Joinery shops that paint wooden doors by hand get uneven coats, and their painters stand in solvent mist. They need an enclosed machine that takes one door at a time, sprays it automatically and hands it back to the operator, who stays outside in clean air. It is an enclosed door spray painting machine.

Both faces and both long edges are to be painted without anyone touching the door in between. The operator must be able to watch the work, load at the front, and get inside for cleaning. The machine stands indoors against other equipment, runs one or two shifts, and must keep working while overspray settles in it. People walk past, so nothing that moves may trap them. It is a middle-priced product: dearer than a hand booth, well below a robot line. Processes and suppliers are open.

| Subject | Target or limit |
|---|---|
| Volume | 40 machines a year |
| Doors | 1,820 to 2,140 mm long, up to 1,000 mm wide, up to 50 kg |
| Spray equipment carried | 4 kg |
| Spray distance | 150 to 200 mm |
| Spraying speed along the door | at least 1.2 m/s |
| Time from loaded door to shut machine | at most 15 s |
| Floor area, machine shut | 5.4 x 3.0 m |
| Height | at most 3.0 m |
| Free floor for loading and guarding | 3.5 m in front, 1.5 m at each end |
| Mass | at most 1,600 kg |
| Supply | 380 V three-phase, 5.1 kW; air at 0.6 MPa |
| Air speed down through the cabin | at least 0.25 m/s |
| Solvent vapour, at 13 kg/h released | at most 10 % of the lower explosive limit (40 g/m³) |
| Force of a powered closure on a person | at most 150 N |
| Safety distances; two-hand controls, if used | ISO 13855; ISO 13851 |

---

**What the door and the floor ask**

The longest door is 2.14 m and the floor allows 5.4 m. A straight conveyor needs a door's length at each end of the cabin: 4.3 + 2 x 2.14 = 8.6 m. It is out. A drawer fits, but must carry the widest door 1.6 m forward on long slides that lie in the overspray. I choose a turntable. It has one sealed spindle, and swings the door through a low slot in the front. The price is a slot 3,360 mm wide, and a sweep that must be guarded.

The door lies flat, 615 mm up. Painting its underside from below would take a second set of guns in the falling paint, so the door turns over instead.

**Carrying the guns**

An arm hung over the middle would need sqrt(1.5² + 0.7²) = 1.7 m of reach, too dear for a middle-priced machine. A gantry covers 3,000 x 1,360 x 500 mm between its limits with plain rails and belts. Swivel and tilt axes aim two guns at faces and edges.

The bridge and all it carries weigh about 60 kg. The front rail beam sees about 430 N at mid-span. As an 80 x 120 x 6 tube, 4,064 long, it sags 430 x 4,064³ / (48 x 206,000 x 4.06e6) = 0.7 mm if its ends were free to turn. A 60 x 60 x 2.5 tube would sag nearly 10 mm. The rails lie on short seats, ground in line after welding, so the long beams need no milling.

**Five axes, need against supply**

- X: the 1 kW servo gives 3.2 N m x 5 x 0.95 / 0.0255 m = about 590 N. That brings 60 kg to 1.5 m/s in 115 mm; the guns have over 330 mm beyond the longest door. The reducer sits midway on a 20 mm cross shaft, so both belts see nearly equal twist. An unbraked gantry, with its motor off, brings 60 x 1.5² / 2 = 68 J to two 40 J absorbers. At worst the front one may get 68 x 430 / 590 = 50 J, so both must be stronger.
- Y: 440 N for about 30 kg, at 1.0 m/s.
- Z: rack and pinion, 670 N against 20 kg, or 196 N. A brake holds it.
- Swivel: 4 kg at 0.1 m, brought to 180°/s in 0.1 s, takes 1.3 N m; 15 are there.
- Tilt: 4 kg x 9.81 x 0.075 m = 2.9 N m of 7. There is no brake, so the guns may leave their angle when power goes.

Bridge, carriage deck and column tube are aluminium, because every kilogram there is accelerated. The bridge is a 120 x 60 x 6 box.

**Table and flip**

Door, crossbars, actuator and bearings, about 75 kg at 0.77 m, and the arms give 640 N m of tilt. Over 60 mm between the rollers that is 11 kN on each 30212 taper bearing, which stands over 100 kN. A 0.25 kW brake motor, a 100:1 worm and a 4:1 spur pair give 300 N m at 21°/s, and 450 N m at the peak. Stopping the largest door in 0.15 s takes about 163 kg m² x 0.367 rad/s / 0.15 s = 400 N m. Air and signals for the flip rise through the hollow spindle.

A 40 N m air actuator turns the door. The widest door has 50 x 1² / 12 = 4.2 kg m²; held 20 mm off centre it needs 10 N m. Four stainless rods enter the door's ends with 7 mm spikes, so nobody bores the door, but small holes remain. The rods slide, and the idler arm moves in steps of 84 mm; together they cover 1,786 to 2,148 mm. Spring-driven pins lock table and flip.

**Closing the slot**

A hinged flap would swing into the loading area, so the gate rises. It weighs 28 kg, or 275 N. Two 32 mm cylinders lift 2 x 691 mm² x 0.3 MPa = 415 N. Closing, weight plus 160 N of air works against a 346 N counterbalance, set to 0.25 MPa: 89 N. At 0.22 MPa it would be 130 N, and an error of 0.02 MPa, or 28 N, would pass the 150 N allowed. Acetal shoes run on steel strips, need no grease and tolerate a welded frame.

**Air and solvent**

Four fans draw 9,400 m³/h: 2.61 m³/s over 4.10 x 1.95 m is 0.33 m/s. Air enters by roof filters and leaves low down through paint-stop filters. 13 kg/h in that flow is 1.4 g/m³.

**Keeping people out of the sweep**

The largest door sweeps a radius of 1,661 mm. It passes the slot's uprights at 48 mm and the beam passes the sill at 60 mm, both of which can crush an arm. I neither widened the slot nor raised the beam, so people must be kept away from both gaps, by scanners and by the fence named below. Two laser scanners watch the floor. With 0.30 s to standstill, ISO 13855 asks 480 + 1,158 + 100 = 1,738 mm, which sets the field to 3,400 mm from the table's axis. The operator also holds two buttons, their centres 290 mm apart: at 280, the 22 mm caps would leave 258 mm between them, for 260. Each cap lies 8 mm deep in a collar of 28 mm bore, as a bare one could be pressed with an elbow. The gate switch lets guns and servos work only behind a shut gate.

**Making forty a year**

Forty machines pay for no moulds or dies. Frame and beams are sawn S235 tube, welded. Walls are 1.2 mm DC01, laser-cut: folded where they close between members, flat where they lap the frame from outside. Shafts are turned or ground, and gears and rack are cut from C45. Aluminium plates are laser-cut or milled. Guard strips beside the rails are stainless. Motors, reducers, guides, belts, absorbers, cylinders, valves, fans and scanners are bought.

**Leads and hoses**

Drives and PLC stand in a cabinet outside. Their leads plug into a sealed box on the rear wall, which also holds the valves; spent air leaves through a silencer. Trays on the middle rails, a floor duct and three energy chains carry leads, air and paint. Loops at the guns take up swivel and tilt.

**Assembly and service**

The cabin is welded and painted, then gets its service door, its glass and the gate. The table's pedestal, the beam, the rail frame and the gantry come in through the open roof, in that order. The rail frame is levelled in 15 mm holes under heavy washers. Box, pump, hoses and roof follow, and the scanners last. A cleaner enters by a door 700 mm wide. The front guard is cut down where the bridge parks for greasing.

**Check against the brief**

- Volume: met; no piece needs a mould or die of its own.
- Door sizes: met. Door mass: to be confirmed. Each rod carries 123 N up to 176 mm out, 54 MPa, and each 20 mm shaft behind the crossbars 245 N up to 238 mm out, 74 MPa. At its 8 mm pin hole that can reach 245 x 191 / 252 = 186 MPa, reversed at each flip; fatigue must be worked out, or the shaft thickened. The driven shaft also leans on the actuator's own bearings with about 1 kN, which its maker must approve.
- Faces and long edges in one loading: met. The ends lie behind the crossbars and get only slanting spray.
- Spray equipment, 4 kg: met; tilt needs 2.9 of 7 N m.
- Spray distance: met. Behind the rear edge of doors over 900 mm wide there is too little room: 100 mm remains at 1,000. So the controller has that edge sprayed from the front after the flip, when it lies where the front edge was: 640 mm from the cabin's front, with the nozzles going back to 420, which leaves up to 220 mm.
- Speed: met, 1.5 m/s.
- Loading time: 8.6 s of swing plus ramps and 2.5 s of gate, about 12 s; to be tested.
- Floor area: 4.87 x 2.72 m as drawn; the places of the control cabinet and exhaust ducts have to be worked out. Height: met, 2.70 m.
- Free floor: met, 3.03 m in front and 1.25 m at the ends.
- Mass: estimated at 1,300 to 1,400 kg, and up to 1,450 with a door; to be weighed.
- Supply: ratings add up to 5.08 kW. Losses and the 24 V loads come on top, but the axes never all pull fully at once; to be measured. Air: the guns take 0.4 of the 0.6 MPa; the flow has to be worked out.
- Air speed: 0.33 m/s on average by the fans' ratings; its spread over the floor is to be tested. Vapour: 3.5 % of the limit in the mixed air; near the guns to be tested.
- Closing force: 89 N as set. An error of 0.02 MPa on both the counterbalance and the closing air, 28 + 32 N, makes it 149 N at most and 29 N at least; whether the gate then keeps below the limit, and still shuts against its friction, is to be tested. Rising, it pushes with 415 - 275 = 140 N, or 168 N with that error: the lifting air must be set lower.
- Safety distances: missed at two places. Someone who walks round behind the operator enters the field 1,230 mm from the sweep, not 1,738. A fixed fence must close that way from the operator's stand out to the field's edge, clear of the service door's swing; its line and its feet have to be worked out, and that neither it nor the operator hides anyone from the scanner is to be tested. The service door has a switch but no lock, and the gantry may still coast within reach when it is opened. That door needs a guard lock that frees it only at standstill, with a release inside. Its type, its place and the signal for standstill have to be worked out, as paint would clog an open latch. Elsewhere they are met on paper; the stopping time must be measured. Button spacing: met, 290 - 22 = 268 mm, for 260. An elbow 50 mm round sinks 25 - sqrt(25² - 14²) = 4.3 mm into a collar, short of the cap at 8 mm; to be tested.
- Operator's clean air: not shown. Paint-stop filters pass vapour, so the exhaust needs ducts to the open air, which aren't in the model yet.
- Against other equipment: missed. Pump, pail and junction box are served from behind, through 0.46 m beside the small exhaust fans; they must move, or the buyer be asked for an aisle.
- Watching: met. From 1.5 m in front, eyes 1.6 m up see the door's far edge through the front at 1.12 m, where glass runs from 0.85 to 1.18 m.
- One or two shifts in overspray: not shown; the life of guides, belts and filters has to be worked out.
- Cost: not costed; the parts have to be priced.

Two more weak spots remain. Lamps and large fans are made for solvent air, but the small fans are only spark-proof, and the servos and switches inside are ordinary ones that rely on the extraction interlock; the zone needs an assessor's judgement. All motors and switches inside or in the exhaust must be types certified for that zone; they cost more and may weigh more, so the axes must then be worked out again. The model below has neither these types, nor the fence, the guard lock, the exhaust ducts or the stronger X absorbers; all of them must be in it before release. And with one station, the guns wait while a door is changed.

design.py (build123d, millimetres) builds the pieces and their assembly, and ends with product, the parts list, where each made piece names the folder of its shop programs. Part 1 of 7:

FILE: design.py
"""Enclosed door spraying machine: a welded cabin, a five-axis gun gantry, a turntable with a door flip, and a gate."""

import math
from collections import defaultdict, namedtuple

from build123d import *


Section = namedtuple("Section", "w h wall")  # rectangular tube; its corners are two walls round
Pan = namedtuple("Pan", "w h t left right bottom top setback", defaults=(0,))  # folded sheet and the height of each return
Skin = namedtuple("Skin", "w h t")  # flat sheet
Window = namedtuple("Window", "w h radius")
Servo = namedtuple("Servo", "size length pilot circle bolt shaft reach")
Planetary = namedtuple("Planetary", "size length pilot circle bolt shaft reach")
RivetNut = namedtuple("RivetNut", "hole head_d head deep thread neck")
Gear = namedtuple("Gear", "module teeth backlash")
Guide = namedtuple("Guide", "w h bolt sink top block_w block_l holes_l holes_w")
Duct = namedtuple("Duct", "d h t port fan_low fan_h hub screw turns lead_z")  # a rolled collar and the fan in it
Absorber = namedtuple("Absorber", "d cap stroke length")

X, Y, Z = Vector(1, 0, 0), Vector(0, 1, 0), Vector(0, 0, 1)
ON_BASE = (Align.CENTER, Align.CENTER, Align.MIN)
SIDES = (-1, 1)


def grid(dx, dy, x=0, y=0):
    return [(x + i * dx / 2, y + j * dy / 2) for i in SIDES for j in SIDES]


def circle(d, count=4, start=45):
    turns = [math.radians(start + k * 360 / count) for k in range(count)]
    return [(d / 2 * math.cos(a), d / 2 * math.sin(a)) for a in turns]


def row(pitch, count, middle=0):
    return [middle + (k - (count - 1) / 2) * pitch for k in range(count)]


def panel(w, h):
    return Pan(w, h, SHEET, RETURN, RETURN, RETURN, RETURN)


def lapped(w, h):
    return Skin(w + 2 * SKIN_LAP, h + 2 * SKIN_LAP, SHEET)


CLEAR = {3: 3.4, 4: 4.5, 5: 5.5, 6: 6.6, 8: 9, 10: 11}  # clearance holes; a hole at the screw's own size is tapped
PITCH = {3: 0.5, 4: 0.7, 5: 0.8, 6: 1, 8: 1.25, 10: 1.5}
KEYS = {14: (5, 2.3), 19: (6, 2.8), 20: (6, 2.8), 25: (8, 3.3), 55: (16, 4.3)}  # DIN 6885 by shaft: width, depth in the hub
PLAY = 0.05
LEAD_IN = 0.5
BEARING_GRIP, CUP_GRIP = 0.02, 0.04  # the middle of k6 or N7, and of P7 where the load runs round the ring
RIVET_NUTS = {4: RivetNut(6, 9, 1, 10, 4.5, 4.7), 5: RivetNut(7, 10, 1, 12, 5.5, 5.6), 6: RivetNut(9, 13, 1.5, 14, 6.5, 7.2)}  # in thin tube
CLINCH_HOLE, WASHERS, COUNTERSINK = 6.4, {5: (5.3, 10, 1), 8: (8.4, 16, 1.6)}, {5: 11.2, 6: 13.4}  # M5 clinch nut, ISO 7089, ISO 10642

# Cabin frame
LENGTH, DEPTH, HEIGHT = 4300, 2150, 2500
MAIN, MIDDLE, HEAD = Section(100, 100, 3), Section(60, 60, 2.5), Section(50, 50, 2)
UPRIGHT, DIVIDER, STUD = Section(40, 60, 2), Section(25, 25, 1.5), Section(40, 100, 2.5)
POST, CAP, VENT = MAIN.w, 5, 7
SPAN_X, SPAN_Y = LENGTH - 2 * POST, DEPTH - 2 * POST
INSIDE_X, MID_Y = SPAN_X / 2, DEPTH / 2
BASE_TOP, MID_LOW, UPPER_LOW = 150, 1180, 2200
MID_TOP, UPPER_TOP = MID_LOW + MIDDLE.h, UPPER_LOW + POST
LOWER_H, UPPER_H = MID_LOW - BASE_TOP, UPPER_LOW - MID_TOP
SLOT_W, SILL_TOP, SLOT_TOP = 3360, 420, 795
RECESS = 18  # the lower front wall stands back, for the gate to pass
EYE_ROD, EYE_RADIUS, EYE_LEG, EYE_INSET = 14, 28, 12, 16  # for upright slings from a spreader
FLOOR_SEAL_W, FLOOR_SEAL_IN = 30, 77  # under the base rails, so that the air comes in by the ceiling
LONG_TRAY, END_TRAY = Pan(56, 1200, 1.2, 25, 0, 0, 0, setback=160), Pan(136, 959, 1.2, 25, 0, 0, 0)  # along the middle rails
TRAY_LOW = MID_TOP - 2 * MIDDLE.wall - LONG_TRAY.t
FLOOR_DUCT, RISER_DUCT, DUCT_LAP = Pan(100, 1435, 1.5, 30, 30, 0, 0), Pan(100, 1140, 1.5, 60, 60, 0, 0), 5  # over the table's leads

# Walls and roof
SHEET, RETURN, BAYS = 1.2, 25, 4
BAY = SPAN_X / BAYS
UPPER_PANEL = panel(BAY, UPPER_H)
SKIN_LAP = 20  # the rear and the left wall are flat sheets, lapped onto the outside of the frame
REAR_DIVIDER = Section(25, 50, 1.5)  # behind each seam of the rear wall
REAR_FACE, LEFT_FACE, REAR_BAY = DEPTH + SHEET, -LENGTH / 2 - SHEET, (SPAN_X + 2 * SKIN_LAP) / BAYS
REAR_UPPER_PANEL, REAR_LOWER_PANEL = (lapped(BAY, h)._replace(w=REAR_BAY) for h in (UPPER_H, LOWER_H))
FASCIA = panel(BAY, HEIGHT - UPPER_TOP - SHEET)
END_INSET = 2 * MAIN.wall  # a sheet's bare edge is welded to the flat of a tube, behind its round corner
END_FASCIA = Pan(SPAN_Y, HEIGHT - UPPER_TOP, SHEET, 0, 0, 0, POST - END_INSET)
END_LOWER_PANEL, END_UPPER_PANEL = panel(SPAN_Y, LOWER_H)._replace(top=0, bottom=0), panel((SPAN_Y - DIVIDER.w) / 2, UPPER_H)
SIDE_PANEL = panel(INSIDE_X - SLOT_W / 2 - UPRIGHT.h, SLOT_TOP - BASE_TOP)
SILL_PANEL = panel(SLOT_W / 3, SILL_TOP - BASE_TOP)
ROOF_PANEL, ROOF_RIB_L, ROOF_RIBS = Skin(BAY, DEPTH, SHEET), DEPTH - 2 * (RETURN + 5), row(BAY - 45, 2)  # a tube is stitched under each long edge
ROOF_SCREW_X, ROOF_SCREW_INSET, TAPPING_PILOT, TAPPING_CLEAR = row(420, 3), 15, 3.2, 4.8
WINDOW, WINDOW_Z = Window(670, 500, 90), 1650
GLASS, GASKET_W, GASKET_DEEP, GASKET_LIP, GASKET_WEB = 5, 18, 13, 7, 5
DUCT_250 = Duct(250, 200, SHEET, 230, 25, 90, 90, 4, (30, 150, 270), 140)
DUCT_500 = Duct(500, 300, 1.5, 480, 30, 200, 160, 6, range(30, 360, 60), 265)
FAN_PLAY, FAN_RING = 0.2, 7
SUPPLY_X, SUPPLY_Y, EXHAUST_X, EXHAUST_Z = 550, 480, 270, 400
FILTER_BOX = Pan(1100, 480, SHEET, 120, 120, 120, 0)  # open at the top for its cassette
EXTRACTION_BOX = Pan(960, 800, SHEET, 200, 200, 200, 0)  # one at each end of the cabin, open at the side for its cassette
EXTRACTION_OPENING, EXTRACTION_IN, FILTER_MAT, FILTER_ROOM = Window(600, 800, 30), 510, 35, 45
EXTRACTION_Z = BASE_TOP + LOWER_H / 2
ROOF_OPENING, ROOF_OPENING_Y, ROOF_FILTER_LAP, ROOF_FILTER_H = Window(850, 1000, 10), 1330, 20, 25
CEILING_FILTER, CEILING_FLANGE, CEILING_SCREWS = (500, 36), (540, 1.5), grid(520, 520)
LAMP_L, LAMP_SCREWS, LAMP_INSET = 1500, row(1540, 2), 65

# Service door and operator's wall
DOOR = Pan(700, 1495, 1.5, 30, 30, 30, 30)
DOOR_GAP, DOOR_LOW, DOOR_OPEN, DOOR_WIDEST = 7, 155, 104, 173
DOOR_Z, DOORWAY = DOOR_LOW + DOOR.h / 2, DOOR.w + 2 * DOOR_GAP
DOOR_WINDOW, DOOR_WINDOW_Z = Window(580, 660, 90), 1215
HINGE_D, HINGE_PIN, HINGE_HALF, HINGE_FLAG, HINGE_OUT, HINGE_Z = 14, 8, 40, 32, 8, (400, 1400)
HANDLE_INSET, HANDLE_Z, HANDLE_SCREWS = 45, 780, row(44, 2)
LOCK_H, LOCK_W, LOCK_SCREW_IN, LOCK_GAP = 70, 25, 44, 2  # the switch stands clear of the shut door
DOOR_STOP, STOP_PAD_T, DOOR_BUFFER_Z = (20, 20, 100), 3, 800
HEADER_LOW = DOOR_LOW + DOOR.h + DOOR_GAP
JAMB_BACK = POST + DOORWAY + MIDDLE.w
LEFT_W = DEPTH - POST - JAMB_BACK
OVERDOOR_PANEL = lapped(DOORWAY, UPPER_LOW - HEADER_LOW - MIDDLE.h)
LEFT_LOWER_PANEL, OPERATOR_PANEL = lapped(LEFT_W, LOWER_H), lapped(LEFT_W, UPPER_H)
GAUGES, REGULATORS = [(-460, -230), (-460, -330)], [(-360, -230), (-360, -330)]
BUTTONS, STOP_BUTTON = [(x, -230) for x in row(140, 3, -110)], (-110, -330)  # start, pause and reset
POST_PLATE, POST_PLATE_Y, POST_PLATE_Z, POST_SCREWS = (760, 56, 2), 38, 1375, row(240, 4)  # on the front corner's outer face, in sight of slot and table
TWO_HAND_Z, POST_STOP_Z, POST_HOLE_D, POST_LEAD = row(290, 2, 1210), 1690, 34, (42, 1256)  # ISO 13851 asks for 260 between the hands
BUTTON_NECK, REGULATOR_NECK, SOCKET_NECK, NECK_PLAY = 22, 30, 40, 0.4  # 22 is IEC 60947-5-1

# Safety scanners over the table's sweep, at the foot of two opposite posts: one on the left face, under the service door's swing, and one on the rear face
SCANNER_CASE, SCANNER_R, SCANNER_HOOD, SCANNER_AXIS = (112, 80, 111), 20, (84, 100, 55), 56  # the mirror's axis, from the back
SCAN_Z, SCAN_ABOVE = 105, 55  # the scan plane over the floor, and over the middle of the case
SCANNER_SCREWS, SCANNER_THREAD, SCANNER_PLUG = grid(73, 30), 9, (15, 40)  # the plug is M12, IEC 61076-2-101
SCANNER_BRACKET, SCANNER_HOLE, SCANNER_PLUG_HOLE = Pan(140, 70, 4, 0, 100, 0, 0), 6.6, 22  # the scanner is levelled in the wide holes
SCANNER_GLAND, SCANNER_DROP_X, SCANNER_LEAD_IN, SCANNER_LEAD_OUT = 0, 620, 30, 20  # the leads run outside the cabin, under the base rails

# Gate
GATE_BAR, MULLION = Section(25, 50, 1.5), Section(25, 60, 1.5)
GATE_W, GATE_H, GATE_LOW, GATE_FRONT, GATE_STROKE = 4050, 385, 793, -14, 380
GATE_Y, GATE_TOP = GATE_FRONT + GATE_BAR.w / 2, GATE_LOW + GATE_H
GATE_PANE = ((GATE_W - 2 * MULLION.h) / 3, GATE_H - 2 * GATE_BAR.h)
BAND_PANE = (SPAN_X / 3, MID_LOW - SLOT_TOP - HEAD.h)  # closes the wall behind the lowered gate
EDGING_W, EDGING_DEEP, EDGING_WEB, PANE = 9, 10, 3, 4
STILE_T, STRIP_W, STRIP_T, STRIP_Y, STRIP_LOW = 4, 12, 4, 8, 550
SHOE_L, SHOE_W, SHOE_T, SHOE_PLAY, SHOE_SINK, SHOE_SCREWS, SHOE_SCREW_Y = 240, 30, 18, 0.4, 8, row(130, 2), 9
SHOE_END_PLAY = 2  # takes up the welded frame's scatter
SHOE_FLOOR = INSIDE_X - STRIP_W - SHOE_END_PLAY - GATE_W / 2 - STILE_T
CYLINDER_X, CYLINDER_Y, CYLINDER_LOW, CYLINDER_D, CYLINDER_L = 925, -36, 1215, 34, 425
CYLINDER_BORE, CYLINDER_ROD, CYLINDER_NOSE, CYLINDER_CAP = 32, 12, 24, 15
CYLINDER_PORTS = (8, CYLINDER_L - 8)
BRACKET_T, BRACKET_W, LUG_T, LUG_W, LUG_LAP, LUG_HOLE = 5, 44, 4, 32, 11, 13  # the rod is lined up in the wide hole
REED_L, REED_W, REED_OUT, REED_HOLE = 24, 9, 8, (CYLINDER_X, 1350)  # behind the right barrel
REED_Z = row(CYLINDER_L - 2 * CYLINDER_CAP - REED_L, 2, CYLINDER_L / 2)  # against the end caps, over the piston's magnet at each end of its stroke
TUBE_HOLES, TUBE_HOLE_D, AIR_TUBE = [(880, 1315), (880, 1285)], 12, 8
GATE_STOP, GATE_STOP_SCREWS = (40, 30, 20), row(22, 2)
GUARD_SWITCH_Z, GUARD_SWITCH_Y, GUARD_TAG_T = 535, (-18, 12), 8  # on the right upright, facing a tag on the lowered gate

# X axis: rail frame and belts
BEAM, BEAM_TOP, BEAM_Y = Section(80, 120, 6), 1490, 145
BEAM_Z = BEAM_TOP - BEAM.h / 2
PLATE, SHIM = 8, 2  # the shims are picked to suit the welded frame
BEAM_L = SPAN_X - 4 * PLATE - 2 * SHIM
FLANGE_W, FLANGE_H, GUSSET, GUSSET_T = 84, 210, 85, 6
FLANGE_BOLTS = grid(52, 45, 0, -BEAM.h - 48)  # across, and down from the beam's top
FLANGE_HOLE, FLANGE_WASHER = 15, (8.4, 23, 4)  # the frame is levelled in these wide holes; DIN 6340
WALL_PLATE_BACK = 115
GUIDE_20, GUIDE_15 = Guide(20, 17.5, 5, 8.5, 30, 44, 77.5, 36, 32), Guide(15, 15, 4, 5.3, 28, 34, 61.4, 26, 26)
RAIL_PITCH = 60
X_TRAVEL, X_OVERRUN, X_MIN, X_NOW, X_BLOCKS = 3120, 60, -1420, -1170, 140  # 3000 between the limit switches; braking from 1.5 m/s takes 51
X_ABSORBER, Y_ABSORBER, ABSORBER_OUT = Absorber(20, 8, 20, 100), Absorber(14, 6, 12, 70), 2  # they take the 70 J and 14 J of an unbraked axis
STOP_PLATE, STOP_PLATE_Z = (20, 36, 75), 55
X_RAIL_L, X_RAIL_MID, X_RAIL_Y = X_TRAVEL + 2 * X_ABSORBER.stroke + X_BLOCKS + GUIDE_20.block_l, X_MIN + X_TRAVEL / 2, 130
SEAT_W, SEAT_T, SEAT_SHOULDER, SEAT_HOLES, SEAT_GAP = 30, 10, 3, 8, 4  # short pads, tacked to a straightedge and ground in line on the welded frame
SEAT_L, SEATS = SEAT_HOLES * RAIL_PITCH - SEAT_GAP, row(SEAT_HOLES * RAIL_PITCH, 7, X_RAIL_MID)
BUMPER_D, BUMPER_H, BUMPER_SEAT = 25, 24, 17
DRIVE_X, BELT_Y, PILLOW_Y, PILLOW_H, PILLOW_BOLTS = 1930, 170, 225, 33.3, row(95, 2)  # UCP204
PAD_L, PAD_W, PAD_T = 140, 50, 10
AXLE_H = PAD_T + PILLOW_H
SHAFT_D, SHAFT_PIN, SHAFT_END = 20, 6, 10
BEVEL_BOLTS, BEVEL_TOP, BEVEL_PIN = grid(50, 126), 110, 60
BELT_PITCH, BELT_W, BELT_LAND, BELT_BACK = 5, 15, 0.57, 1.17  # HTD 5M
PULLEY_TEETH, PULLEY_W, HUB_L, PULLEY_HUB, SMALL_HUB = 32, 20, 12, 32, 26
HUB_MID = PULLEY_W / 2 + HUB_L / 2
IDLER_X, IDLER_W = -1720, 24
IDLER_BRACKET, IDLER_SLOTS, IDLER_SLOT_IN = Pan(70, 45, 4, 0, 0, 0, 62), row(36, 2), 30
JACK_BLOCK, JACK_GAP, JACK_Z, JACK_SCREW_IN, JACK_BOLTS = (16, 30, 15), 12, 9, 6, (15, 25)
SENSOR_D, SENSOR_L, SENSOR_GAP = 12, 50, 2  # M12 x 1; what trips a limit switch passes its face
SENSOR_BRACKET, SENSOR_BOLTS = (30, 120, 2.5), [(x, -90) for x in row(14, 2)]

# Guards on the front rail beam
GUARD, GUARD_LOW, GUARD_GAP, GUARD_SCREWS, GUARD_SCREW_Z = (2010, 92, 1.5), 1464, 4, row(380, 6), 1472
GUARD_X = row(GUARD[0] + GUARD_GAP, 2)
GUARD_SLOT = 8  # takes up the scatter of the beam's holes
GUARD_NOTCH_X, GUARD_NOTCH_L, GUARD_NOTCH_LOW, GUARD_NOTCH_R = -850, 1000, 1495, 15  # the bridge parks here to have its blocks greased
GUARD_STAY, GUARD_STAY_PITCH, GUARD_STAY_FIRST = (20, 80, 3), 910, -1500
GUARD_STAYS = [GUARD_STAY_FIRST + k * GUARD_STAY_PITCH for k in (0, 2, 3)]  # none in the notch

# Servos and reducers
X_SERVO, Y_SERVO = Servo(80, 150, 70, 90, 6, 19, 35), Servo(80, 130, 70, 90, 6, 19, 35)
Z_SERVO, A_SERVO, B_SERVO = (Servo(60, length, 50, 70, 5, 14, 30) for length in (150, 115, 95))
SERVO_FLANGE, PILOT_H, PLUG_H = 8, 3, 16
PLANETARY_80, PLANETARY_60 = Planetary(80, 105, 60, 70, 6, 20, 46), Planetary(60, 85, 40, 52, 5, 14, 40)
X_RATIO, Y_RATIO, Z_RATIO, A_RATIO, B_RATIO, TABLE_RATIO = 5, 5, 10, 10, 20, 100

# Y axis: bridge and carriage
TRUCK_L, TRUCK_W, TRUCK_T, TRUCK_Y, TRUCK_SINK = 220, 84, 29.8, 150, 14.8
TRUCK_LOW = BEAM_TOP + SEAT_T + GUIDE_20.top
BELT_GROOVE, BELT_GROOVE_W = 1.6, 16  # a little less deep than the belt is thick
CLAMP, CLAMP_BOLTS, CLAMP_X = (32, 40, 5), grid(18, 28), 92
TOOTH_SLOTS, TOOTH_W, TOOTH_DEEP = row(BELT_PITCH, 6), 3, 2.2  # six teeth hold each end of a belt
BRIDGE, BRIDGE_LOW, BRIDGE_SKIM = Section(120, 60, 6), TRUCK_LOW + TRUCK_T, 0.5  # its top is milled flat for the rails
BRIDGE_TOP, BRIDGE_END = BRIDGE_LOW + BRIDGE.h - BRIDGE_SKIM, TRUCK_Y - TRUCK_W / 2
BRIDGE_BOLTS = grid(60, 22, 0, 131)
Y_TRAVEL, Y_OVERRUN, Y_MIN, Y_NOW, Y_BLOCKS, Y_RAILS = 1400, 20, 380, 400, 90, row(80, 2)  # braking from 1 m/s takes 17
Y_RAIL_L, Y_RAIL_MID = Y_TRAVEL + 2 * Y_ABSORBER.stroke + Y_BLOCKS + GUIDE_15.block_l, Y_MIN + Y_TRAVEL / 2
STOP_BLOCK, STOP_BLOCK_X, STOP_BLOCK_Z, STOP_BLOCK_BOLTS = (40, 40, 66), -32, 54, grid(26, 26)
LIMIT_CAM, LIMIT_CAM_SCREWS, LIMIT_Y, LIMIT_Z = (40, 16, 4), row(20, 2), 60, 1599  # one switch on the carriage, and a cam at each end
Y_IDLER, Y_DRIVE = 205, 1947
MOUNT_X, MOUNT_T, MOUNT_W, MOUNT_FOOT, MOUNT_BOLTS = 16, 20, 110, 14, row(96, 2)
DECK_T, CARRIAGE_W, DECK_BACK, DECK_TONGUE = 12, 160, 62, (148, 50)
DECK_LOW = BRIDGE_TOP + GUIDE_15.top
DECK_TOP = DECK_LOW + DECK_T
RISER_Y, RISER_H = (-50, -15), 29.8
FACE_X, FACE_T, FACE_LOW, FACE_TOP, FACE_BOLTS = -68, 12, 1515, 1770, row(138, 2)
CHEEK_T, CHEEK_X, CHEEK_Z = 6, (-110, -15), (1540, 1795)
CHEEK_BOLTS = [(FACE_X - FACE_T / 2, z) for z in (1570, 1715)] + [(-40, DECK_LOW + DECK_T / 2)]

# The carriage's outer side, in y and z: a shield beside the chain's end, and the red upright that keeps its bend in line when the bridge brakes
SHIELD_T, SHIELD_Y, SHIELD_Z, SHIELD_FALL, SHIELD_R = 4, (-155, -20), (1570, 1778), 28, 8
SHIELD_BOLTS = [(y, DECK_LOW + DECK_T / 2) for y in row(30, 2, (DECK_TONGUE[1] - CARRIAGE_W) / 2)]
KEEPER_T, KEEPER_W, KEEPER_FRONT, KEEPER_Z, KEEPER_LEAN, KEEPER_R = 4, 62, -190, (1522, 1788), 2.5, 18
KEEPER_BOLTS = [(-138, z) for z in (1600, 1740)]

# Z axis and wrist, at the top of the stroke
Z_TRAVEL, Z_BLOCKS, Z_RAIL_Y = 500, (1560, 1690), -15
Z_RAIL_L = Z_TRAVEL + Z_BLOCKS[1] - Z_BLOCKS[0] + GUIDE_20.block_l
Z_RAIL_MID = (Z_BLOCKS[0] + Z_BLOCKS[1] + Z_TRAVEL) / 2
SPINE_T, SPINE_TOP, END_BLOCK, END_BLOCK_H = 12, 2255, 76, 36
SPINE_FACE = END_BLOCK / 2 + SPINE_T
COLUMN_X = FACE_X - FACE_T - GUIDE_20.top - SPINE_FACE
COLUMN_D, COLUMN_WALL, COLUMN_LOW, COLUMN_TOP, COLUMN_SOCKET = 70, 3, 1360, 2196, 8
SPINE_BOLTS, SPINE_BOLT_IN, SIDE_BOLTS, SIDE_BOLT_Z, TOP_BOLTS = row(56, 2), 22, (-10, 10), 20, grid(52, 66, -4)
LIFT_PINION, PINION_Z, PINION_FACE, PINION_HUB, PINION_L = Gear(1.5, 24, 0.08), 1725, 15, 28, 25
RACK, RACK_TEETH, RACK_BACK, RACK_BOLTS, RACK_BOLT_IN = 15, 114, 10, row(100, 6), 5.5
RACK_PITCH = math.pi * LIFT_PINION.module
RACK_L, RACK_LOW = RACK_TEETH * RACK_PITCH, PINION_Z - 4.5 * RACK_PITCH
PINION_Y = RACK_BACK + RACK - LIFT_PINION.module + LIFT_PINION.module * LIFT_PINION.teeth / 2
HOME_Y, HOME_Z = 33, 1530
HOME_SPACER_D, HOME_SPACER_L = 10, 22  # it lifts the home switch's flag, so that the rack passes outside the switch's free zone
SWIVEL_D, SWIVEL_WALL, HUB_D, BEARING_6005, BEARING_SHOULDER, SEAL_T, SWIVEL_SEAT = 25, 5, 38, (25, 32, 47, 12), 41, 7, 22.5
SWIVEL_PLAY, WAVE_SPRING = 0.02, (25.4, 29.8, 3)  # the tube hangs in the upper bearing and slides in the lower, which the spring loads
MOTOR_PLATE_W, MOTOR_PLATE_FRONT, MOTOR_PLATE_T, A_CENTRES, A_TEETH = 86, 34, 6, 91.1, (20, 40)  # belt 335-5M
RAM_EARTH = (-50, 30)
A_BELT_Z = COLUMN_TOP + 30
BELL_LOW, BELL_H, BELL_HUB, BELL_D, BELL_FLANGE = A_BELT_Z + PULLEY_W / 2, 77, 20, 60, 84
SLEEVE_D, SLEEVE_L, SLEEVE_HUB = 30, 23.5, 14
SLEEVE_LOW = COLUMN_LOW + SWIVEL_SEAT - BEARING_6005[3] - WAVE_SPRING[2] - SLEEVE_L
TILT_Z, WORM_CENTRES, WORM_TOP, WORM_FLANGE, WORM_CIRCLE, WORM_HALF = 1130, 25, 50, 64, 52, 33
WRIST_FLANGE_T, WRIST_L = 8, 33
SWIVEL_LOW, SWIVEL_TOP = TILT_Z + WORM_TOP + WRIST_FLANGE_T, BELL_LOW + BELL_HUB
SWIVEL_SCREW_Z = (SWIVEL_LOW + 14, SLEEVE_LOW + SLEEVE_HUB / 2, A_BELT_Z - HUB_MID, BELL_LOW + BELL_HUB / 2)
ROD_AF, ROD_TIP, ROD_LOW, ROD_TOP, COUPLING_L = 10, 10.6, TILT_Z + 23, BELL_LOW + 45, 36
GUN_BAR_D, GUN_KEY_L = 14, 25
GUN_CLAMP, GUN_CLAMP_END, GUN_SLIT, GUN_PINCH_Z, GUN_BOLTS = (20, 30, 88), 22, 1.5, 14, (-18, -36)
GUN_W, GUN_NOZZLE, GUN_SET_BACK = 36, 120, 75  # the nozzles stand 45 from the tilt axis, and reach 150 beyond the door's rear edge
GUN_X = WORM_HALF + GUN_CLAMP[0] + GUN_W / 2

# Energy chains
CHAIN_W, CHAIN_H, CHAIN_SIDE, CHAIN_FLOOR, CHAIN_R, CHAIN_BOLTS = 74, 36, 8, 4, 75, row(30, 2)
LINK = math.pi * CHAIN_R / 5
X_LINKS, Y_LINKS, Z_LINKS = 34, 16, 9
X_TROUGH, Y_TROUGH = Pan(1800, 92, 2, 0, 0, 40, 90), Pan(1560, 84, 2, 0, 0, 40, 95)
X_TROUGH_MID, Y_TROUGH_MID, TROUGH_SCREWS, TROUGH_SCREW_Z = -620, 990, row(360, 5), 76
X_CHAIN_Y = DEPTH - BEAM_Y - BEAM.w / 2 - X_TROUGH.h / 2
X_CHAIN_START, X_CHAIN_LOW = X_MIN - 65 + X_LINKS * LINK, BRIDGE_LOW - 2 * CHAIN_R - CHAIN_H
Y_CHAIN_X = BRIDGE.w / 2 + Y_TROUGH.h / 2
Y_CHAIN_START, Y_CHAIN_LOW = Y_MIN - CARRIAGE_W / 2 - 3 + Y_LINKS * LINK, DECK_TOP - 2 * CHAIN_R
Z_CHAIN_X, Z_CHAIN_Y, Z_CHAIN_LOW = -12, 130, COLUMN_TOP + 8 - Z_LINKS * LINK
Z_CHAIN_FOOT, Z_CHAIN_FOOT_Z, Z_FOOT_BOLTS = Pan(70, 58, 3, 0, 0, 0, 80), 1785, [(-32, 1762), (-32, 1782)]
Z_CHAIN_ARM = Pan(46, 60, 3, 0, 0, 0, 128)

# Turntable
TABLE_Y, TABLE_NOW = 370, -7
LADDER, LADDER_L, LADDER_W, LADDER_TOP, TIES = Section(40, 80, 3), 2800, 480, 560, (180, 780, 1380)
LADDER_Z, TIE_L = LADDER_TOP - LADDER.h / 2, LADDER_W - 2 * LADDER.w
STAND_W, STAND_L, STAND_T, STAND_TOP = 340, 360, 15, 410
DRUM_D, DRUM_TOP, DRUM_SPIGOT, DRUM_LOW, DRUM_BORE, DRUM_BOLTS = 190, 468, 140, 363, 98, circle(165, 6, 0)
GREASE_TURN, GREASE_Z, GREASE_WAY = 150, 422, 3.5
BEARER, BEARER_L, BEARER_FEET = Section(100, 100, 5), 600, (170, 640)
LEG, SOLE, SOLE_BOLTS = Section(60, 60, 5), (90, 115, 10), [(x, 58) for x in row(50, 2)]
GEAR_COVER = Pan(STAND_L + 3, 88, 1.5, 191, 191, 0, 21)  # two halves round the legs keep the overspray off the gears
GEAR_COVER_X, GEAR_COVER_Z, GEAR_COVER_SCREWS = 192, STAND_TOP - STAND_T - GEAR_COVER.h / 2, row(44, 2, -8)
FOOT_PAD_T, SHELF_HOLE = 12, 11  # the gears' backlash is set in the shelf's wide holes
SOLE_LOW = BASE_TOP + FOOT_PAD_T
LEGS = grid(STAND_W - LEG.w, STAND_L - LEG.w)
TAPER_BORE, TAPER_D, TAPER_T, TAPER_CUP, TAPER_TOP, TAPER_LOW = 60, 110, 23.75, 19, 456, 372  # 30212
SPINDLE_FLANGE, SPINDLE_TOP, SPINDLE_FLANGE_T, SPINDLE_LAND, SPINDLE_BORE = 150, 484, 14, 80, 25
SPINDLE_SEAT, SPINDLE_THREAD, SPINDLE_LOW, SPINDLE_BOLTS = 55, 50, 315, circle(124, 6, 0)
SPINDLE_PILOT, SPINDLE_KEY_L, SPINDLE_KEY_Z, TABLE_SEAL_T = 60, 36, 353, 10
TABLE_WHEEL, TABLE_PINION = Gear(3, 80, 0.15), Gear(3, 20, 0.15)
WHEEL_LOW, WHEEL_FACE, WHEEL_HUB, TABLE_PINION_HUB, TABLE_PINION_L = 330, 30, 80, 46, 48
SEAL_LEAD_IN = (2.25, 4)  # on the wheel's hub, which goes in against the seal's lip; ISO 6194-1
TABLE_CENTRES = TABLE_WHEEL.module * (TABLE_WHEEL.teeth + TABLE_PINION.teeth) / 2
SHELF, SHELF_TOP, SHELF_BOLTS = (120, STAND_L - 2 * LEG.w, 12), 190, circle(95)
TABLE_WORM_H, TABLE_WORM_CENTRES, TABLE_WORM_OUT, TABLE_WORM_SHAFT = 103, 63, 105, 25
IEC_71 = Servo(140, 270, 70, 85, 6, 14, 30)  # B14 flange
STATION_R, STATION_TURNS = 103, (90, 270)  # one flag, and a switch for each station
FLAG_HEAD, TABLE_STOP_D, TABLE_OVERRUN = (16, 10), 25, 9  # the flag, an M10 screw's head, meets a stop beyond each station
INDEX_D, INDEX_PLAY, INDEX_STROKE, INDEX_REACH = 16, 0.1, 20, 70  # the pins that lock table and flip: a spring drives them in, air draws them out
INDEX_NOSE, INDEX_NOSE_L, INDEX_BARREL_L, INDEX_PISTON = 30, 43, 80, (20, 45)
TABLE_INDEX_R, INDEX_BOSS = 148, (40, 34)
TABLE_BOX, TABLE_BOX_AT, TABLE_BOX_SCREWS = (30, 110, 25), (-110, 60), row(96, 2)

# Door flip
ARM_X, ARM_END, FLIP_Y, FLIP_Z = 1300, 840, 770, 615
ARM_FLANGE, ARM_STEP, ARM_STEPS = (120, 80), 84, 3  # the idler arm steps in for shorter doors, and the rods slide for the rest
ARM_BOLTS = grid(ARM_STEP, 44)
ARM_HOLES = sorted({(middle + x, z) for middle in (ARM_X, *(k * ARM_STEP - ARM_X for k in range(ARM_STEPS + 1))) for x, z in ARM_BOLTS})
CRUSH_D, CRUSH_WALL, CRUSH_HOLE = 16, 2.5, 16.5
ARM_PLATE, ARM_PLATE_Y, ARM_PLATE_LOW, FLIP_BOLTS = (250, 180), -65, 486, grid(64, 64)  # UCF204
ARM_PLATE_X = ARM_X - LADDER.w / 2
CROSSBAR, CROSSBAR_X, FLIP_SHAFT, FLIP_PIN, FLIP_INDEX_R = (30, 630, 50), 1210, 20, 8, 160
ROD_D, ROD_BORE, ROD_L, ROD_Y, KNOB_STUD = 16, 16.25, 230, row(530, 2), 20  # the rods slide in the crossbars, and star knobs clamp them
SPIKE_D, SPIKE_L, SPIKE_POINT, SPIKE_TIP = 7, 24, 14, 1  # tapped into the door's ends up to the shoulder, so the door needs no boring
STUB_L, FLIP_REED, FLIP_REEDS = 120, (24, 5, 6), row(140, 2)
WORK, WORK_FIELDS = (2100, 900, 44), ((-500, 760), (470, 880))

# Junction box and pump
BOX, BOX_X, BOX_Z = Pan(500, 600, 1.5, 130, 130, 130, 130), REAR_BAY / 2, 1560
LID = Pan(BOX.w + 2 * BOX.t, BOX.h + 2 * BOX.t, BOX.t, 26, 26, 26, 26)
BOX_BOLTS, LID_SCREWS, LID_SCREW_Z = grid(440, 540), row(400, 2), 118
BOX_GLANDS, BOX_GLAND_NECK, BOX_GLAND_BORE, LID_GASKET_W = [(x, -235) for x in row(75, 4)], 50, 38, 12
PAINT_GROMMET, GROMMET_D, GROMMET_BORE, AIRFLOW_SWITCH = (-370, -235), 40, 32, (370, -235)
DRIVE_SOCKETS, DRIVE_SOCKET_NECK, MOTOR_SOCKET_Z, ENCODER_SOCKET_Z = row(40, 6, -70), 20, 85, 45  # X, Y, Z, A, B and the table
BOX_SOCKETS, FAN_GLANDS, AIR_INLET, SOCKET_Z, GLAND_BORE = (-165, -100), (125, 75), 175, 70, 14
AIR_OUTLET = 220  # the valves' spent air leaves the sealed box through a silencer
BOARD, BOARD_AT, BOARD_HOLES = (170, 100, 1.6), (-120, 60), grid(160, 90) + [(0, y) for y in row(62, 2)]
VALVES_AT, VALVE_HOLES, TERMINALS_AT, TERMINAL_HOLES = (105, 60), grid(226, 60), (0, 210), [(x, 0) for x in row(440, 2)]
BOARD_INPUTS, BOARD_SUPPLY, BOARD_SIGNALS, BOARD_COMMANDS, BOARD_OUTPUTS, BOARD_ENTRY, BOARD_SET_IN = row(18, 8), -68, -42, 0, 45, 3.5, 3
TERMINAL_X, TERMINAL_H, STANDOFF_D, STANDOFF_H = row(24, 16), 43, 4.2, 8
TOP_HAT, TERMINAL_RAIL_L = (35, 27, 7.5, 1), 460  # EN 60715: width over the flanges and over the hat, height, wall
EARTH_X, EARTH_BOSS, EARTH_RING, EARTH_BARREL = BOX_X + 60, (30, 30, 10), (6.4, 12, 1), (5.6, 12.2, 18.4)
BOX_EARTH = (200, 160)
PUMP_X, PAINT_REGULATOR_X, PUMP_BOLTS = 1130, BOX_X - PAINT_GROMMET[0], row(120, 2)
DUCT_X = BOX_X - BOX_GLANDS[1][0]


# Features


def spot(x, y, z, up=Z, along=None):
    """A place whose z points along up, and whose x points along along."""
    return Location(Plane((x, y, z), along or (Y if abs(up.X) > 0.9 else X), up))


def drill(points, way, d, depth):
    with Locations(*[spot(*p, up=way) for p in points]):
        Cylinder(d / 2, depth, align=ON_BASE, mode=Mode.SUBTRACT)


def drill_down(points, d, top, depth=None):
    drill([(x, y, top) for x, y in points], -Z, d, depth or top)


def block(xs, ys, zs, mode=Mode.ADD):
    with Locations((min(xs), min(ys), min(zs))):
        Box(*(abs(b - a) for a, b in (xs, ys, zs)), align=Align.MIN, mode=mode)


def rounds(steps, at=Location(), play=0.0, mode=Mode.ADD):
    """Cylinders (diameter, from, to) on the z axis of at."""
    for d, low, high in steps:
        with Locations(at * Pos(0, 0, low - play)):
            Cylinder(d / 2 + play, high - low + 2 * play, align=ON_BASE, mode=mode)


def room_for(steps, at=Location()):
    rounds(steps, at, PLAY, Mode.SUBTRACT)


def hexagon(flats, low, high, mode=Mode.ADD):
    with BuildSketch(Plane.XY.offset(low)) as shape:
        RegularPolygon(flats / 2, 6, major_radius=False)
    extrude(shape.sketch, amount=high - low, mode=mode)


def key(d, low, high, at=Location(), mode=Mode.ADD):
    """A key, or the keyway in a hub, toward +x."""
    width, depth = KEYS[d]
    with Locations(at * Pos(0, 0, low)):
        Box(d / 2 + depth - 0.3 * (mode == Mode.ADD), width, high - low, align=(Align.MIN, Align.CENTER, Align.MIN), mode=mode)


def keyseat(d, length, z):
    width = KEYS[d][0]
    with BuildSketch(Plane((d / 2, 0, z), Z, X)) as seat:
        SlotOverall(length, width)
    extrude(seat.sketch, amount=-keyseat_depth(d), mode=Mode.SUBTRACT)


def keyseat_depth(d):
    return {14: 3, 55: 6}[d]


def tube(section, length):
    """Along x from 0, centred across."""
    with BuildPart() as piece:
        with BuildSketch(Plane.YZ):
            RectangleRounded(section.w, section.h, 2 * section.wall)
            RectangleRounded(section.w - 2 * section.wall, section.h - 2 * section.wall, section.wall, mode=Mode.SUBTRACT)
        extrude(amount=length)
    return piece.part


def plate(w, h, t, radius=3, x=0, y=0):
    with BuildPart() as piece:
        with BuildSketch():
            with Locations((x, y)):
                RectangleRounded(w, h, radius) if radius else Rectangle(w, h)
        extrude(amount=t)
    return piece.part


def outlined(points, t):
    with BuildPart() as piece:
        with BuildSketch():
            Polygon(*points, align=None)
        extrude(amount=t, dir=Z)
    return piece.part


def pan_flat(pan):
    """The part of a pan's face that stays flat, and how far its left and right returns run: x0, x1, y0, y1, from, to."""
    r = 2 * pan.t
    x0, x1 = -pan.w / 2 + r * bool(pan.left), pan.w / 2 - r * bool(pan.right)
    y0, y1 = -pan.h / 2 + r * bool(pan.bottom), pan.h / 2 - r * bool(pan.top)
    return x0, x1, y0, y1, y0 + pan.setback, y1 - pan.setback


def folded(pan):
    """The face lies on z = 0 and the returns stand up, with an inside radius of one thickness."""
    r = 2 * pan.t
    x0, x1, y0, y1, start, end = pan_flat(pan)
    returns = [(pan.left, (x0, start, 0), -X, end - start), (pan.right, (x1, end, 0), X, end - start),
               (pan.bottom, (x1, y0, 0), -Y, x1 - x0), (pan.top, (x0, y1, 0), Y, x1 - x0)]
    with BuildPart() as piece:
        block((x0, x1), (y0, y1), (0, pan.t))
        for height, corner, out, length in returns:
            if height:
                with BuildSketch(Plane(corner, out, out.cross(Z))):
                    with Locations((0, r)):
                        Circle(r)
                        Circle(pan.t, mode=Mode.SUBTRACT)
                    Rectangle(r, r, align=Align.MIN, mode=Mode.INTERSECT)
                    with Locations((pan.t, r)):
                        Rectangle(pan.t, height - r, align=Align.MIN)
                extrude(amount=length)
    return piece.part


def revolved(profile):
    """profile: (diameter, z) points round the half section."""
    with BuildPart() as piece:
        with BuildSketch(Plane.XZ):
            Polygon(*[(d / 2, z) for d, z in profile], align=None)
        revolve(axis=Axis.Z)
    return piece.part


def stepped(outside, inside=()):
    """The outside and inside lines of a turned piece from steps (diameter, from, to), with every edge broken."""
    def line(steps, sign):
        points = []
        for k, (d, low, high) in enumerate(steps):
            for z, way, other in ((low, 1, k - 1), (high, -1, k + 1)):
                edge = not 0 <= other < len(steps) or sign * (d - steps[other][0]) > 2 * LEAD_IN
                points += [(d - sign * 2 * LEAD_IN, z), (d, z + way * LEAD_IN)][::way] if edge else [(d, z)]
        return points
    return line(outside, 1), line(inside, -1) or [(0, outside[0][1]), (0, outside[-1][2])]


def turned(lines):
    return revolved(lines[0] + lines[1][::-1])


def gear_outline(gear):
    """Involute teeth of 20 degrees, with a tooth on +x."""
    angle, pitch_r = math.radians(20), gear.module * gear.teeth / 2
    base, tip, root = pitch_r * math.cos(angle), pitch_r + gear.module, pitch_r - 1.25 * gear.module
    involute = lambda a: math.tan(a) - a
    half = lambda r: (math.pi * gear.module / 2 - gear.backlash) / (2 * pitch_r) + involute(angle) - involute(math.acos(min(base / r, 1)))
    foot, step = max(base, root + 0.25 * gear.module), 2 * math.pi / gear.teeth
    heel = half(foot) + 0.15 * gear.module / root
    edges = []
    for k in range(gear.teeth):
        at = lambda r, a: Vector(r * math.cos(a + k * step), r * math.sin(a + k * step))
        for s in SIDES:
            edges.append(Edge.make_line(at(root, s * heel), at(foot, s * half(foot))))
            edges.append(Edge.make_spline([at(r, s * half(r)) for r in row((tip - foot) / 4, 5, (tip + foot) / 2)]))
        edges.append(Edge.make_three_point_arc(at(tip, -half(tip)), at(tip, 0), at(tip, half(tip))))
        edges.append(Edge.make_three_point_arc(at(root, heel), at(root, step / 2), at(root, step - heel)))
    return Face(Wire(edges))


def gear_blank(gear, bore, hub, length, face, lead_in=(LEAD_IN, LEAD_IN)):
    """The lines of a blank whose hub lies under its teeth; lead_in: the hub's chamfer, across and along."""
    return [(hub - 2 * lead_in[0], 0), (hub, lead_in[1]), (hub, length - face), (tip_d(gear), length - face), (tip_d(gear), length)], stepped([(hub, 0, length)], [(bore, 0, length)])[1]


def toothed(gear, lines):
    """The gear that is cut from a blank."""
    (hub, shoulder), length = lines[0][2], lines[0][-1][1]
    with BuildPart() as piece:
        extrude(Pos(0, 0, shoulder) * gear_outline(gear), amount=length - shoulder, dir=Z)
        add(revolved([(0, 0), *lines[0][:3], (0, shoulder)]))
        add(revolved([(0, 0), *lines[1], (0, length)]), mode=Mode.SUBTRACT)
    return piece.part


def tip_d(gear):
    return gear.module * (gear.teeth + 2)


def window_slab(window, inset, low, high, y=0, mode=Mode.ADD):
    with BuildSketch(Plane.XY.offset(low)) as shape:
        with Locations((0, y)):
            RectangleRounded(window.w - 2 * inset, window.h - 2 * inset, window.radius - inset)
    extrude(shape.sketch, amount=high - low, mode=mode)


def rail_holes(guide, length, middle=0):
    return row(RAIL_PITCH, int((length - guide.w) // RAIL_PITCH) + 1, middle)


def bumper_holes(length, middle=0):
    return row(length + BUMPER_D, 2, middle)


def idler_holes(along, across, inward, side):
    """The bolts of an idler's bracket and of its jack block, in the face that carries them: inward is toward the belt's span."""
    face = across + side * IDLER_W / 2
    jack = along + inward * (IDLER_BRACKET.w / 2 + JACK_GAP + JACK_BLOCK[0] / 2)
    edge = face + side * (IDLER_BRACKET.t / 2 - JACK_SCREW_IN)
    return [(along + k, face + side * IDLER_SLOT_IN) for k in IDLER_SLOTS], [(jack, edge + side * k) for k in JACK_BOLTS]


def absorber_seat(size):
    """How far behind an absorber's cap the piece that holds it begins."""
    return size.cap + size.stroke + ABSORBER_OUT


X_ENDS = (X_MIN - TRUCK_L / 2, X_MIN + X_TRAVEL + TRUCK_L / 2)
Y_ENDS = (Y_MIN - CARRIAGE_W / 2 - CHEEK_T, Y_MIN + Y_TRAVEL + CARRIAGE_W / 2 + CHEEK_T)
X_LIMITS = [end - way * X_OVERRUN for end, way in zip(X_ENDS, SIDES)]
X_LIMIT_Z = BEAM_TOP + STOP_PLATE_Z
Y_STOPS = [end + way * (absorber_seat(Y_ABSORBER) + STOP_BLOCK[1] / 2) for end, way in zip(Y_ENDS, SIDES)]
Y_CAMS = row(Y_TRAVEL - 2 * Y_OVERRUN + LIMIT_CAM[0], 2, Y_RAIL_MID + LIMIT_Y)
DOOR_SHORT = math.radians(180 - DOOR_WIDEST)
DOOR_BUFFER_Y = POST + DOOR_GAP / 2 - (BUMPER_H - HINGE_OUT - HINGE_OUT / math.cos(DOOR_SHORT)) / math.tan(DOOR_SHORT) - BUMPER_D / 2


# Cabin frame


def make_post():
    return tube(MAIN, HEIGHT - 2 * CAP)


def make_control_post():
    """The front left post; its outer face is on top."""
    outer = lambda points, d: drill_down([(z - CAP, y - POST / 2) for y, z in points], d, POST / 2, MAIN.wall)
    with BuildPart() as post:
        add(make_post())
        outer([(POST_PLATE_Y, z) for z in (*TWO_HAND_Z, POST_STOP_Z)], POST_HOLE_D)
        outer([(POST_PLATE_Y, POST_PLATE_Z + z) for z in POST_SCREWS], 4)
        outer([(DOOR_BUFFER_Y, DOOR_BUFFER_Z)], 5)
        drill([(POST_LEAD[1] - CAP, POST_LEAD[0] - POST / 2, -POST / 2)], Z, TUBE_HOLE_D, MAIN.wall)
    return post.part


def make_control_plate():
    with BuildPart() as piece:
        add(plate(*POST_PLATE))
        drill_down([(z - POST_PLATE_Z, 0) for z in (*TWO_HAND_Z, POST_STOP_Z)], BUTTON_NECK + NECK_PLAY, POST_PLATE[2])
        drill_down([(z, 0) for z in POST_SCREWS], CLEAR[4], POST_PLATE[2])
    return piece.part


def make_post_cap():
    with BuildPart() as cap:
        add(plate(POST, POST, CAP, 2 * MAIN.wall))
        drill_down([(0, 0)], VENT, CAP)
    return cap.part


def make_lifting_eye():
    with BuildPart() as eye:
        with BuildLine(Plane.XZ):
            Line((-EYE_RADIUS, 0), (-EYE_RADIUS, EYE_LEG))
            ThreePointArc((-EYE_RADIUS, EYE_LEG), (0, EYE_LEG + EYE_RADIUS), (EYE_RADIUS, EYE_LEG))
            Line((EYE_RADIUS, EYE_LEG), (EYE_RADIUS, 0))
        with BuildSketch():
            with Locations((-EYE_RADIUS, 0)):
                Circle(EYE_ROD / 2)
        sweep()
    return eye.part


def make_base_rail():
    return tube(MAIN, SPAN_X)

def make_upper_rail():
    with BuildPart() as rail:
        add(tube(MAIN, SPAN_X))
        drill([(INSIDE_X + x, LAMP_INSET - POST / 2, -POST / 2) for x in LAMP_SCREWS], Z, RIVET_NUTS[5].hole, MAIN.wall)
    return rail.part


def make_end_rail():
    return tube(MAIN, SPAN_Y)


def make_front_middle_rail():
    return tube(MIDDLE, SPAN_X)


def make_rear_middle_rail():
    with BuildPart() as rail:
        add(tube(MIDDLE, SPAN_X))
        drill([(INSIDE_X + middle + x, MIDDLE.w / 2, 0) for middle in (PUMP_X, PAINT_REGULATOR_X) for x in PUMP_BOLTS], -Y, RIVET_NUTS[6].hole, MIDDLE.wall)
    return rail.part


def make_end_middle_rail():
    return tube(MIDDLE, SPAN_Y)


def make_short_middle_rail():
    return tube(MIDDLE, LEFT_W)


def make_jamb():
    with BuildPart() as jamb:
        add(tube(MIDDLE, UPPER_LOW - BASE_TOP))
        drill([(HANDLE_Z - BASE_TOP + k, -MIDDLE.w / 2, MIDDLE.h / 2 - LOCK_SCREW_IN) for k in HANDLE_SCREWS], Y, RIVET_NUTS[4].hole, MIDDLE.wall)
    return jamb.part


def make_door_stop():
    with BuildPart() as stop:
        Box(*DOOR_STOP)
    return stop.part


def make_door_header():
    return tube(MIDDLE, DOORWAY)


def make_head_rail():
    return tube(HEAD, SPAN_X)


def make_slot_upright():
    with BuildPart() as upright:
        add(tube(UPRIGHT, SLOT_TOP - BASE_TOP))
        drill([(GATE_LOW - GATE_STROKE - GATE_STOP[2] / 2 - BASE_TOP, -UPRIGHT.w / 2, k) for k in GATE_STOP_SCREWS], Y, RIVET_NUTS[5].hole, UPRIGHT.wall)
    return upright.part


def make_switch_upright():
    with BuildPart() as upright:
        add(make_slot_upright())
        drill_down([(GUARD_SWITCH_Z - BASE_TOP + k, 0) for k in HANDLE_SCREWS], RIVET_NUTS[4].hole, UPRIGHT.h / 2, UPRIGHT.wall)
    return upright.part


def make_divider():
    return tube(DIVIDER, UPPER_H)


def make_lower_divider():
    return tube(REAR_DIVIDER, LOWER_H)


def make_upper_divider():
    return tube(REAR_DIVIDER, UPPER_H)


def make_rear_stud():
    return tube(STUD, LOWER_H)


def make_bearer():
    return tube(BEARER, BEARER_L)


def sole_plate(t, hole):
    with BuildPart() as sole:
        add(plate(*SOLE[:2], t, y=SOLE[1] / 2 - LEG.w / 2 - 8))
        drill_down(SOLE_BOLTS, hole, t)
    return sole.part


def make_bearer_pad():
    return sole_plate(FOOT_PAD_T, 10)


def make_bearer_foot():
    return tube(BEARER, BASE_TOP - BEARER.h)


def make_earth_boss():
    with BuildPart() as boss:
        Box(*EARTH_BOSS, align=ON_BASE)
        drill_down([(0, 0)], 6, EARTH_BOSS[2])
    return boss.part


def make_wall_plate():
    with BuildPart() as piece:
        width = WALL_PLATE_BACK + FLANGE_W / 2
        add(plate(width, FLANGE_H, PLATE, x=FLANGE_W / 2 - width / 2, y=-FLANGE_H / 2))
        drill_down(FLANGE_BOLTS, 8, PLATE)
    return piece.part


def make_scanner_bracket():
    """Its return keeps shoes off the scanner, and stays under the scan plane."""
    with BuildPart() as bracket:
        add(folded(SCANNER_BRACKET))
        drill_down(SCANNER_SCREWS, SCANNER_HOLE, SCANNER_BRACKET.t)
        drill_down([(0, 0)], SCANNER_PLUG_HOLE, SCANNER_BRACKET.t)
    return bracket.part


def make_long_tray():
    return folded(LONG_TRAY)


def make_end_tray():
    return folded(END_TRAY)


def make_floor_duct():
    return folded(FLOOR_DUCT)


def make_riser_duct():
    return folded(RISER_DUCT)


# Walls and roof


def make_window_panel():
    with BuildPart() as piece:
        add(folded(UPPER_PANEL))
        window_slab(WINDOW, GASKET_LIP, 0, SHEET, WINDOW_Z - MID_TOP - UPPER_H / 2, Mode.SUBTRACT)
    return piece.part


def cylinder_panel(side, holes):
    with BuildPart() as piece:
        add(make_window_panel())
        drill_down([(side * (BAY / 2 - x), z - MID_TOP - UPPER_H / 2) for x, z in holes], TUBE_HOLE_D, SHEET)
    return piece.part


def make_left_cylinder_panel():
    return cylinder_panel(-1, TUBE_HOLES)


def make_right_cylinder_panel():
    return cylinder_panel(1, [*TUBE_HOLES, REED_HOLE])


def make_fascia_panel():
    with BuildPart() as piece:
        add(folded(FASCIA))
        drill([(x, FASCIA.h / 2, ROOF_SCREW_INSET) for x in ROOF_SCREW_X], -Y, TAPPING_PILOT, SHEET)
    return piece.part


def make_end_fascia():
    return folded(END_FASCIA)


def make_side_panel():
    return folded(SIDE_PANEL)


def make_sill_panel():
    return folded(SILL_PANEL)


def make_end_lower_panel():
    return folded(END_LOWER_PANEL)


def make_end_upper_panel():
    return folded(END_UPPER_PANEL)


def make_rear_upper_panel():
    return plate(*REAR_UPPER_PANEL)


def make_rear_lower_panel():
    return plate(*REAR_LOWER_PANEL)


def extraction_wall(skin, x):
    with BuildPart() as piece:
        add(plate(*skin))
        with BuildSketch():
            with Locations((x, 0)):
                RectangleRounded(*EXTRACTION_OPENING)
        extrude(amount=SHEET, mode=Mode.SUBTRACT)
    return piece.part


def make_extraction_panel():
    return extraction_wall(REAR_LOWER_PANEL, REAR_BAY / 2 - SKIN_LAP + POST - EXTRACTION_IN)


def make_entry_panel():
    with BuildPart() as piece:
        add(make_rear_upper_panel())
        down = BOX_Z - MID_TOP - UPPER_H / 2
        drill_down([(-x, y + down) for x, y in BOX_BOLTS], CLEAR[6], SHEET)
        drill_down([(-x, y + down) for x, y in BOX_GLANDS], BOX_GLAND_NECK + NECK_PLAY, SHEET)
        for (x, y), d in ((PAINT_GROMMET, GROMMET_D), (AIRFLOW_SWITCH, BUTTON_NECK + NECK_PLAY)):
            drill_down([(-x, y + down)], d, SHEET)
    return piece.part


def exhaust_panel(side):
    with BuildPart() as piece:
        add(make_rear_lower_panel())
        drill_down([(side * (EXHAUST_X - REAR_BAY / 2), EXHAUST_Z - BASE_TOP - LOWER_H / 2)], DUCT_250.port, SHEET)
    return piece.part


def make_left_exhaust_panel():
    return exhaust_panel(-1)


def make_right_exhaust_panel():
    return exhaust_panel(1)


def make_overdoor_panel():
    return plate(*OVERDOOR_PANEL)


def make_left_lower_panel():
    return extraction_wall(LEFT_LOWER_PANEL, LEFT_W / 2 + POST - EXTRACTION_IN)


def make_operator_panel():
    with BuildPart() as piece:
        add(plate(*OPERATOR_PANEL))
        drill_down([*GAUGES, *BUTTONS, STOP_BUTTON], BUTTON_NECK + NECK_PLAY, SHEET)
        drill_down(REGULATORS, REGULATOR_NECK + NECK_PLAY, SHEET)
    return piece.part


def make_roof_panel():
    with BuildPart() as piece:
        add(plate(*ROOF_PANEL))
        window_slab(ROOF_OPENING, 0, 0, SHEET, MID_Y - ROOF_OPENING_Y, Mode.SUBTRACT)
        drill_down([(x, s * (MID_Y - ROOF_SCREW_INSET)) for x in ROOF_SCREW_X for s in SIDES], TAPPING_CLEAR, SHEET)
    return piece.part


def make_roof_rib():
    return tube(DIVIDER, ROOF_RIB_L)


def supply_panel(side):
    with BuildPart() as piece:
        add(make_roof_panel())
        x, y = side * (SUPPLY_X - BAY / 2), MID_Y - SUPPLY_Y
        drill_down([(x, y)], DUCT_250.port, SHEET)
        drill_down([(x + u, y + v) for u, v in CEILING_SCREWS], CLINCH_HOLE, SHEET)
    return piece.part


def make_left_supply_panel():
    return supply_panel(-1)


def make_right_supply_panel():
    return supply_panel(1)


def make_filter_box():
    with BuildPart() as box:
        add(folded(FILTER_BOX))
        drill_down([(s * EXHAUST_X, 0) for s in SIDES], DUCT_250.port, SHEET)
    return box.part


def make_extraction_box():
    with BuildPart() as box:
        add(folded(EXTRACTION_BOX))
        drill_down([(0, 0)], DUCT_500.port, SHEET)
    return box.part


def collar(duct):
    with BuildPart() as piece:
        Cylinder(duct.d / 2, duct.h, align=ON_BASE)
        Cylinder(duct.d / 2 - duct.t, duct.h, align=ON_BASE, mode=Mode.SUBTRACT)
        for turn in duct.turns:
            drill([(0, 0, duct.fan_low + duct.fan_h / 2)], X.rotate(Axis.Z, turn), CLEAR[duct.screw], duct.d)
        drill([(0, 0, duct.lead_z)], Y, TUBE_HOLE_D, duct.d)
    return piece.part


def make_collar():
    return collar(DUCT_250)


def make_extraction_collar():
    return collar(DUCT_500)


def make_service_door():
    with BuildPart() as door:
        add(folded(DOOR))
        window_slab(DOOR_WINDOW, GASKET_LIP, 0, DOOR.t, DOOR_WINDOW_Z - DOOR_Z, Mode.SUBTRACT)
        drill_down([(DOOR.w / 2 - HANDLE_INSET, HANDLE_Z - DOOR_Z + k) for k in HANDLE_SCREWS], CLEAR[4], DOOR.t)
    return door.part


# Gate


def make_gate_bar():
    return tube(GATE_BAR, GATE_W)


def make_gate_mullion():
    return tube(MULLION, GATE_PANE[1])


def make_gate_stile():
    with BuildPart() as stile:
        block((0, GATE_H), (-GATE_BAR.w / 2, GATE_BAR.w / 2), (0, STILE_T))
        drill_down([(GATE_H - SHOE_L / 2 + k, SHOE_SCREW_Y - GATE_BAR.w / 2) for k in SHOE_SCREWS], 4, STILE_T)
    return stile.part


def make_gate_shoe():
    with BuildPart() as shoe:
        block((-SHOE_L / 2, SHOE_L / 2), (0, SHOE_W), (0, SHOE_T))
        block((-SHOE_L / 2, SHOE_L / 2), row(STRIP_T + 2 * SHOE_PLAY, 2, STRIP_Y - GATE_FRONT), (SHOE_FLOOR, SHOE_T), Mode.SUBTRACT)
        with Locations(*[(x, SHOE_SCREW_Y, SHOE_T) for x in SHOE_SCREWS]):
            CounterBoreHole(CLEAR[4] / 2, 4, SHOE_SINK)
    return shoe.part


def make_guide_strip():
    with BuildPart() as strip:
        block((0, MID_LOW - STRIP_LOW), (-STRIP_T / 2, STRIP_T / 2), (-STRIP_W / 2, STRIP_W / 2))
    return strip.part


def tab(width, reach, t, hole):
    """A lug with a round end about the origin, whose root lies at y = reach."""
    with BuildPart() as piece:
        with BuildSketch():
            Circle(width / 2)
            Rectangle(width, reach, align=(Align.CENTER, Align.MIN))
            Circle(hole / 2, mode=Mode.SUBTRACT)
        extrude(amount=t)
    return piece.part


def make_cylinder_bracket():
    return tab(BRACKET_W, -CYLINDER_Y, BRACKET_T, CYLINDER_NOSE + NECK_PLAY)


def make_gate_lug():
    return tab(LUG_W, GATE_FRONT - CYLINDER_Y + LUG_LAP, LUG_T, LUG_HOLE)


def make_gate_stop():
    with BuildPart() as stop:
        Box(*GATE_STOP)
        drill([(x, -GATE_STOP[1] / 2, 0) for x in GATE_STOP_SCREWS], Y, CLEAR[5], GATE_STOP[1])
    return stop.part
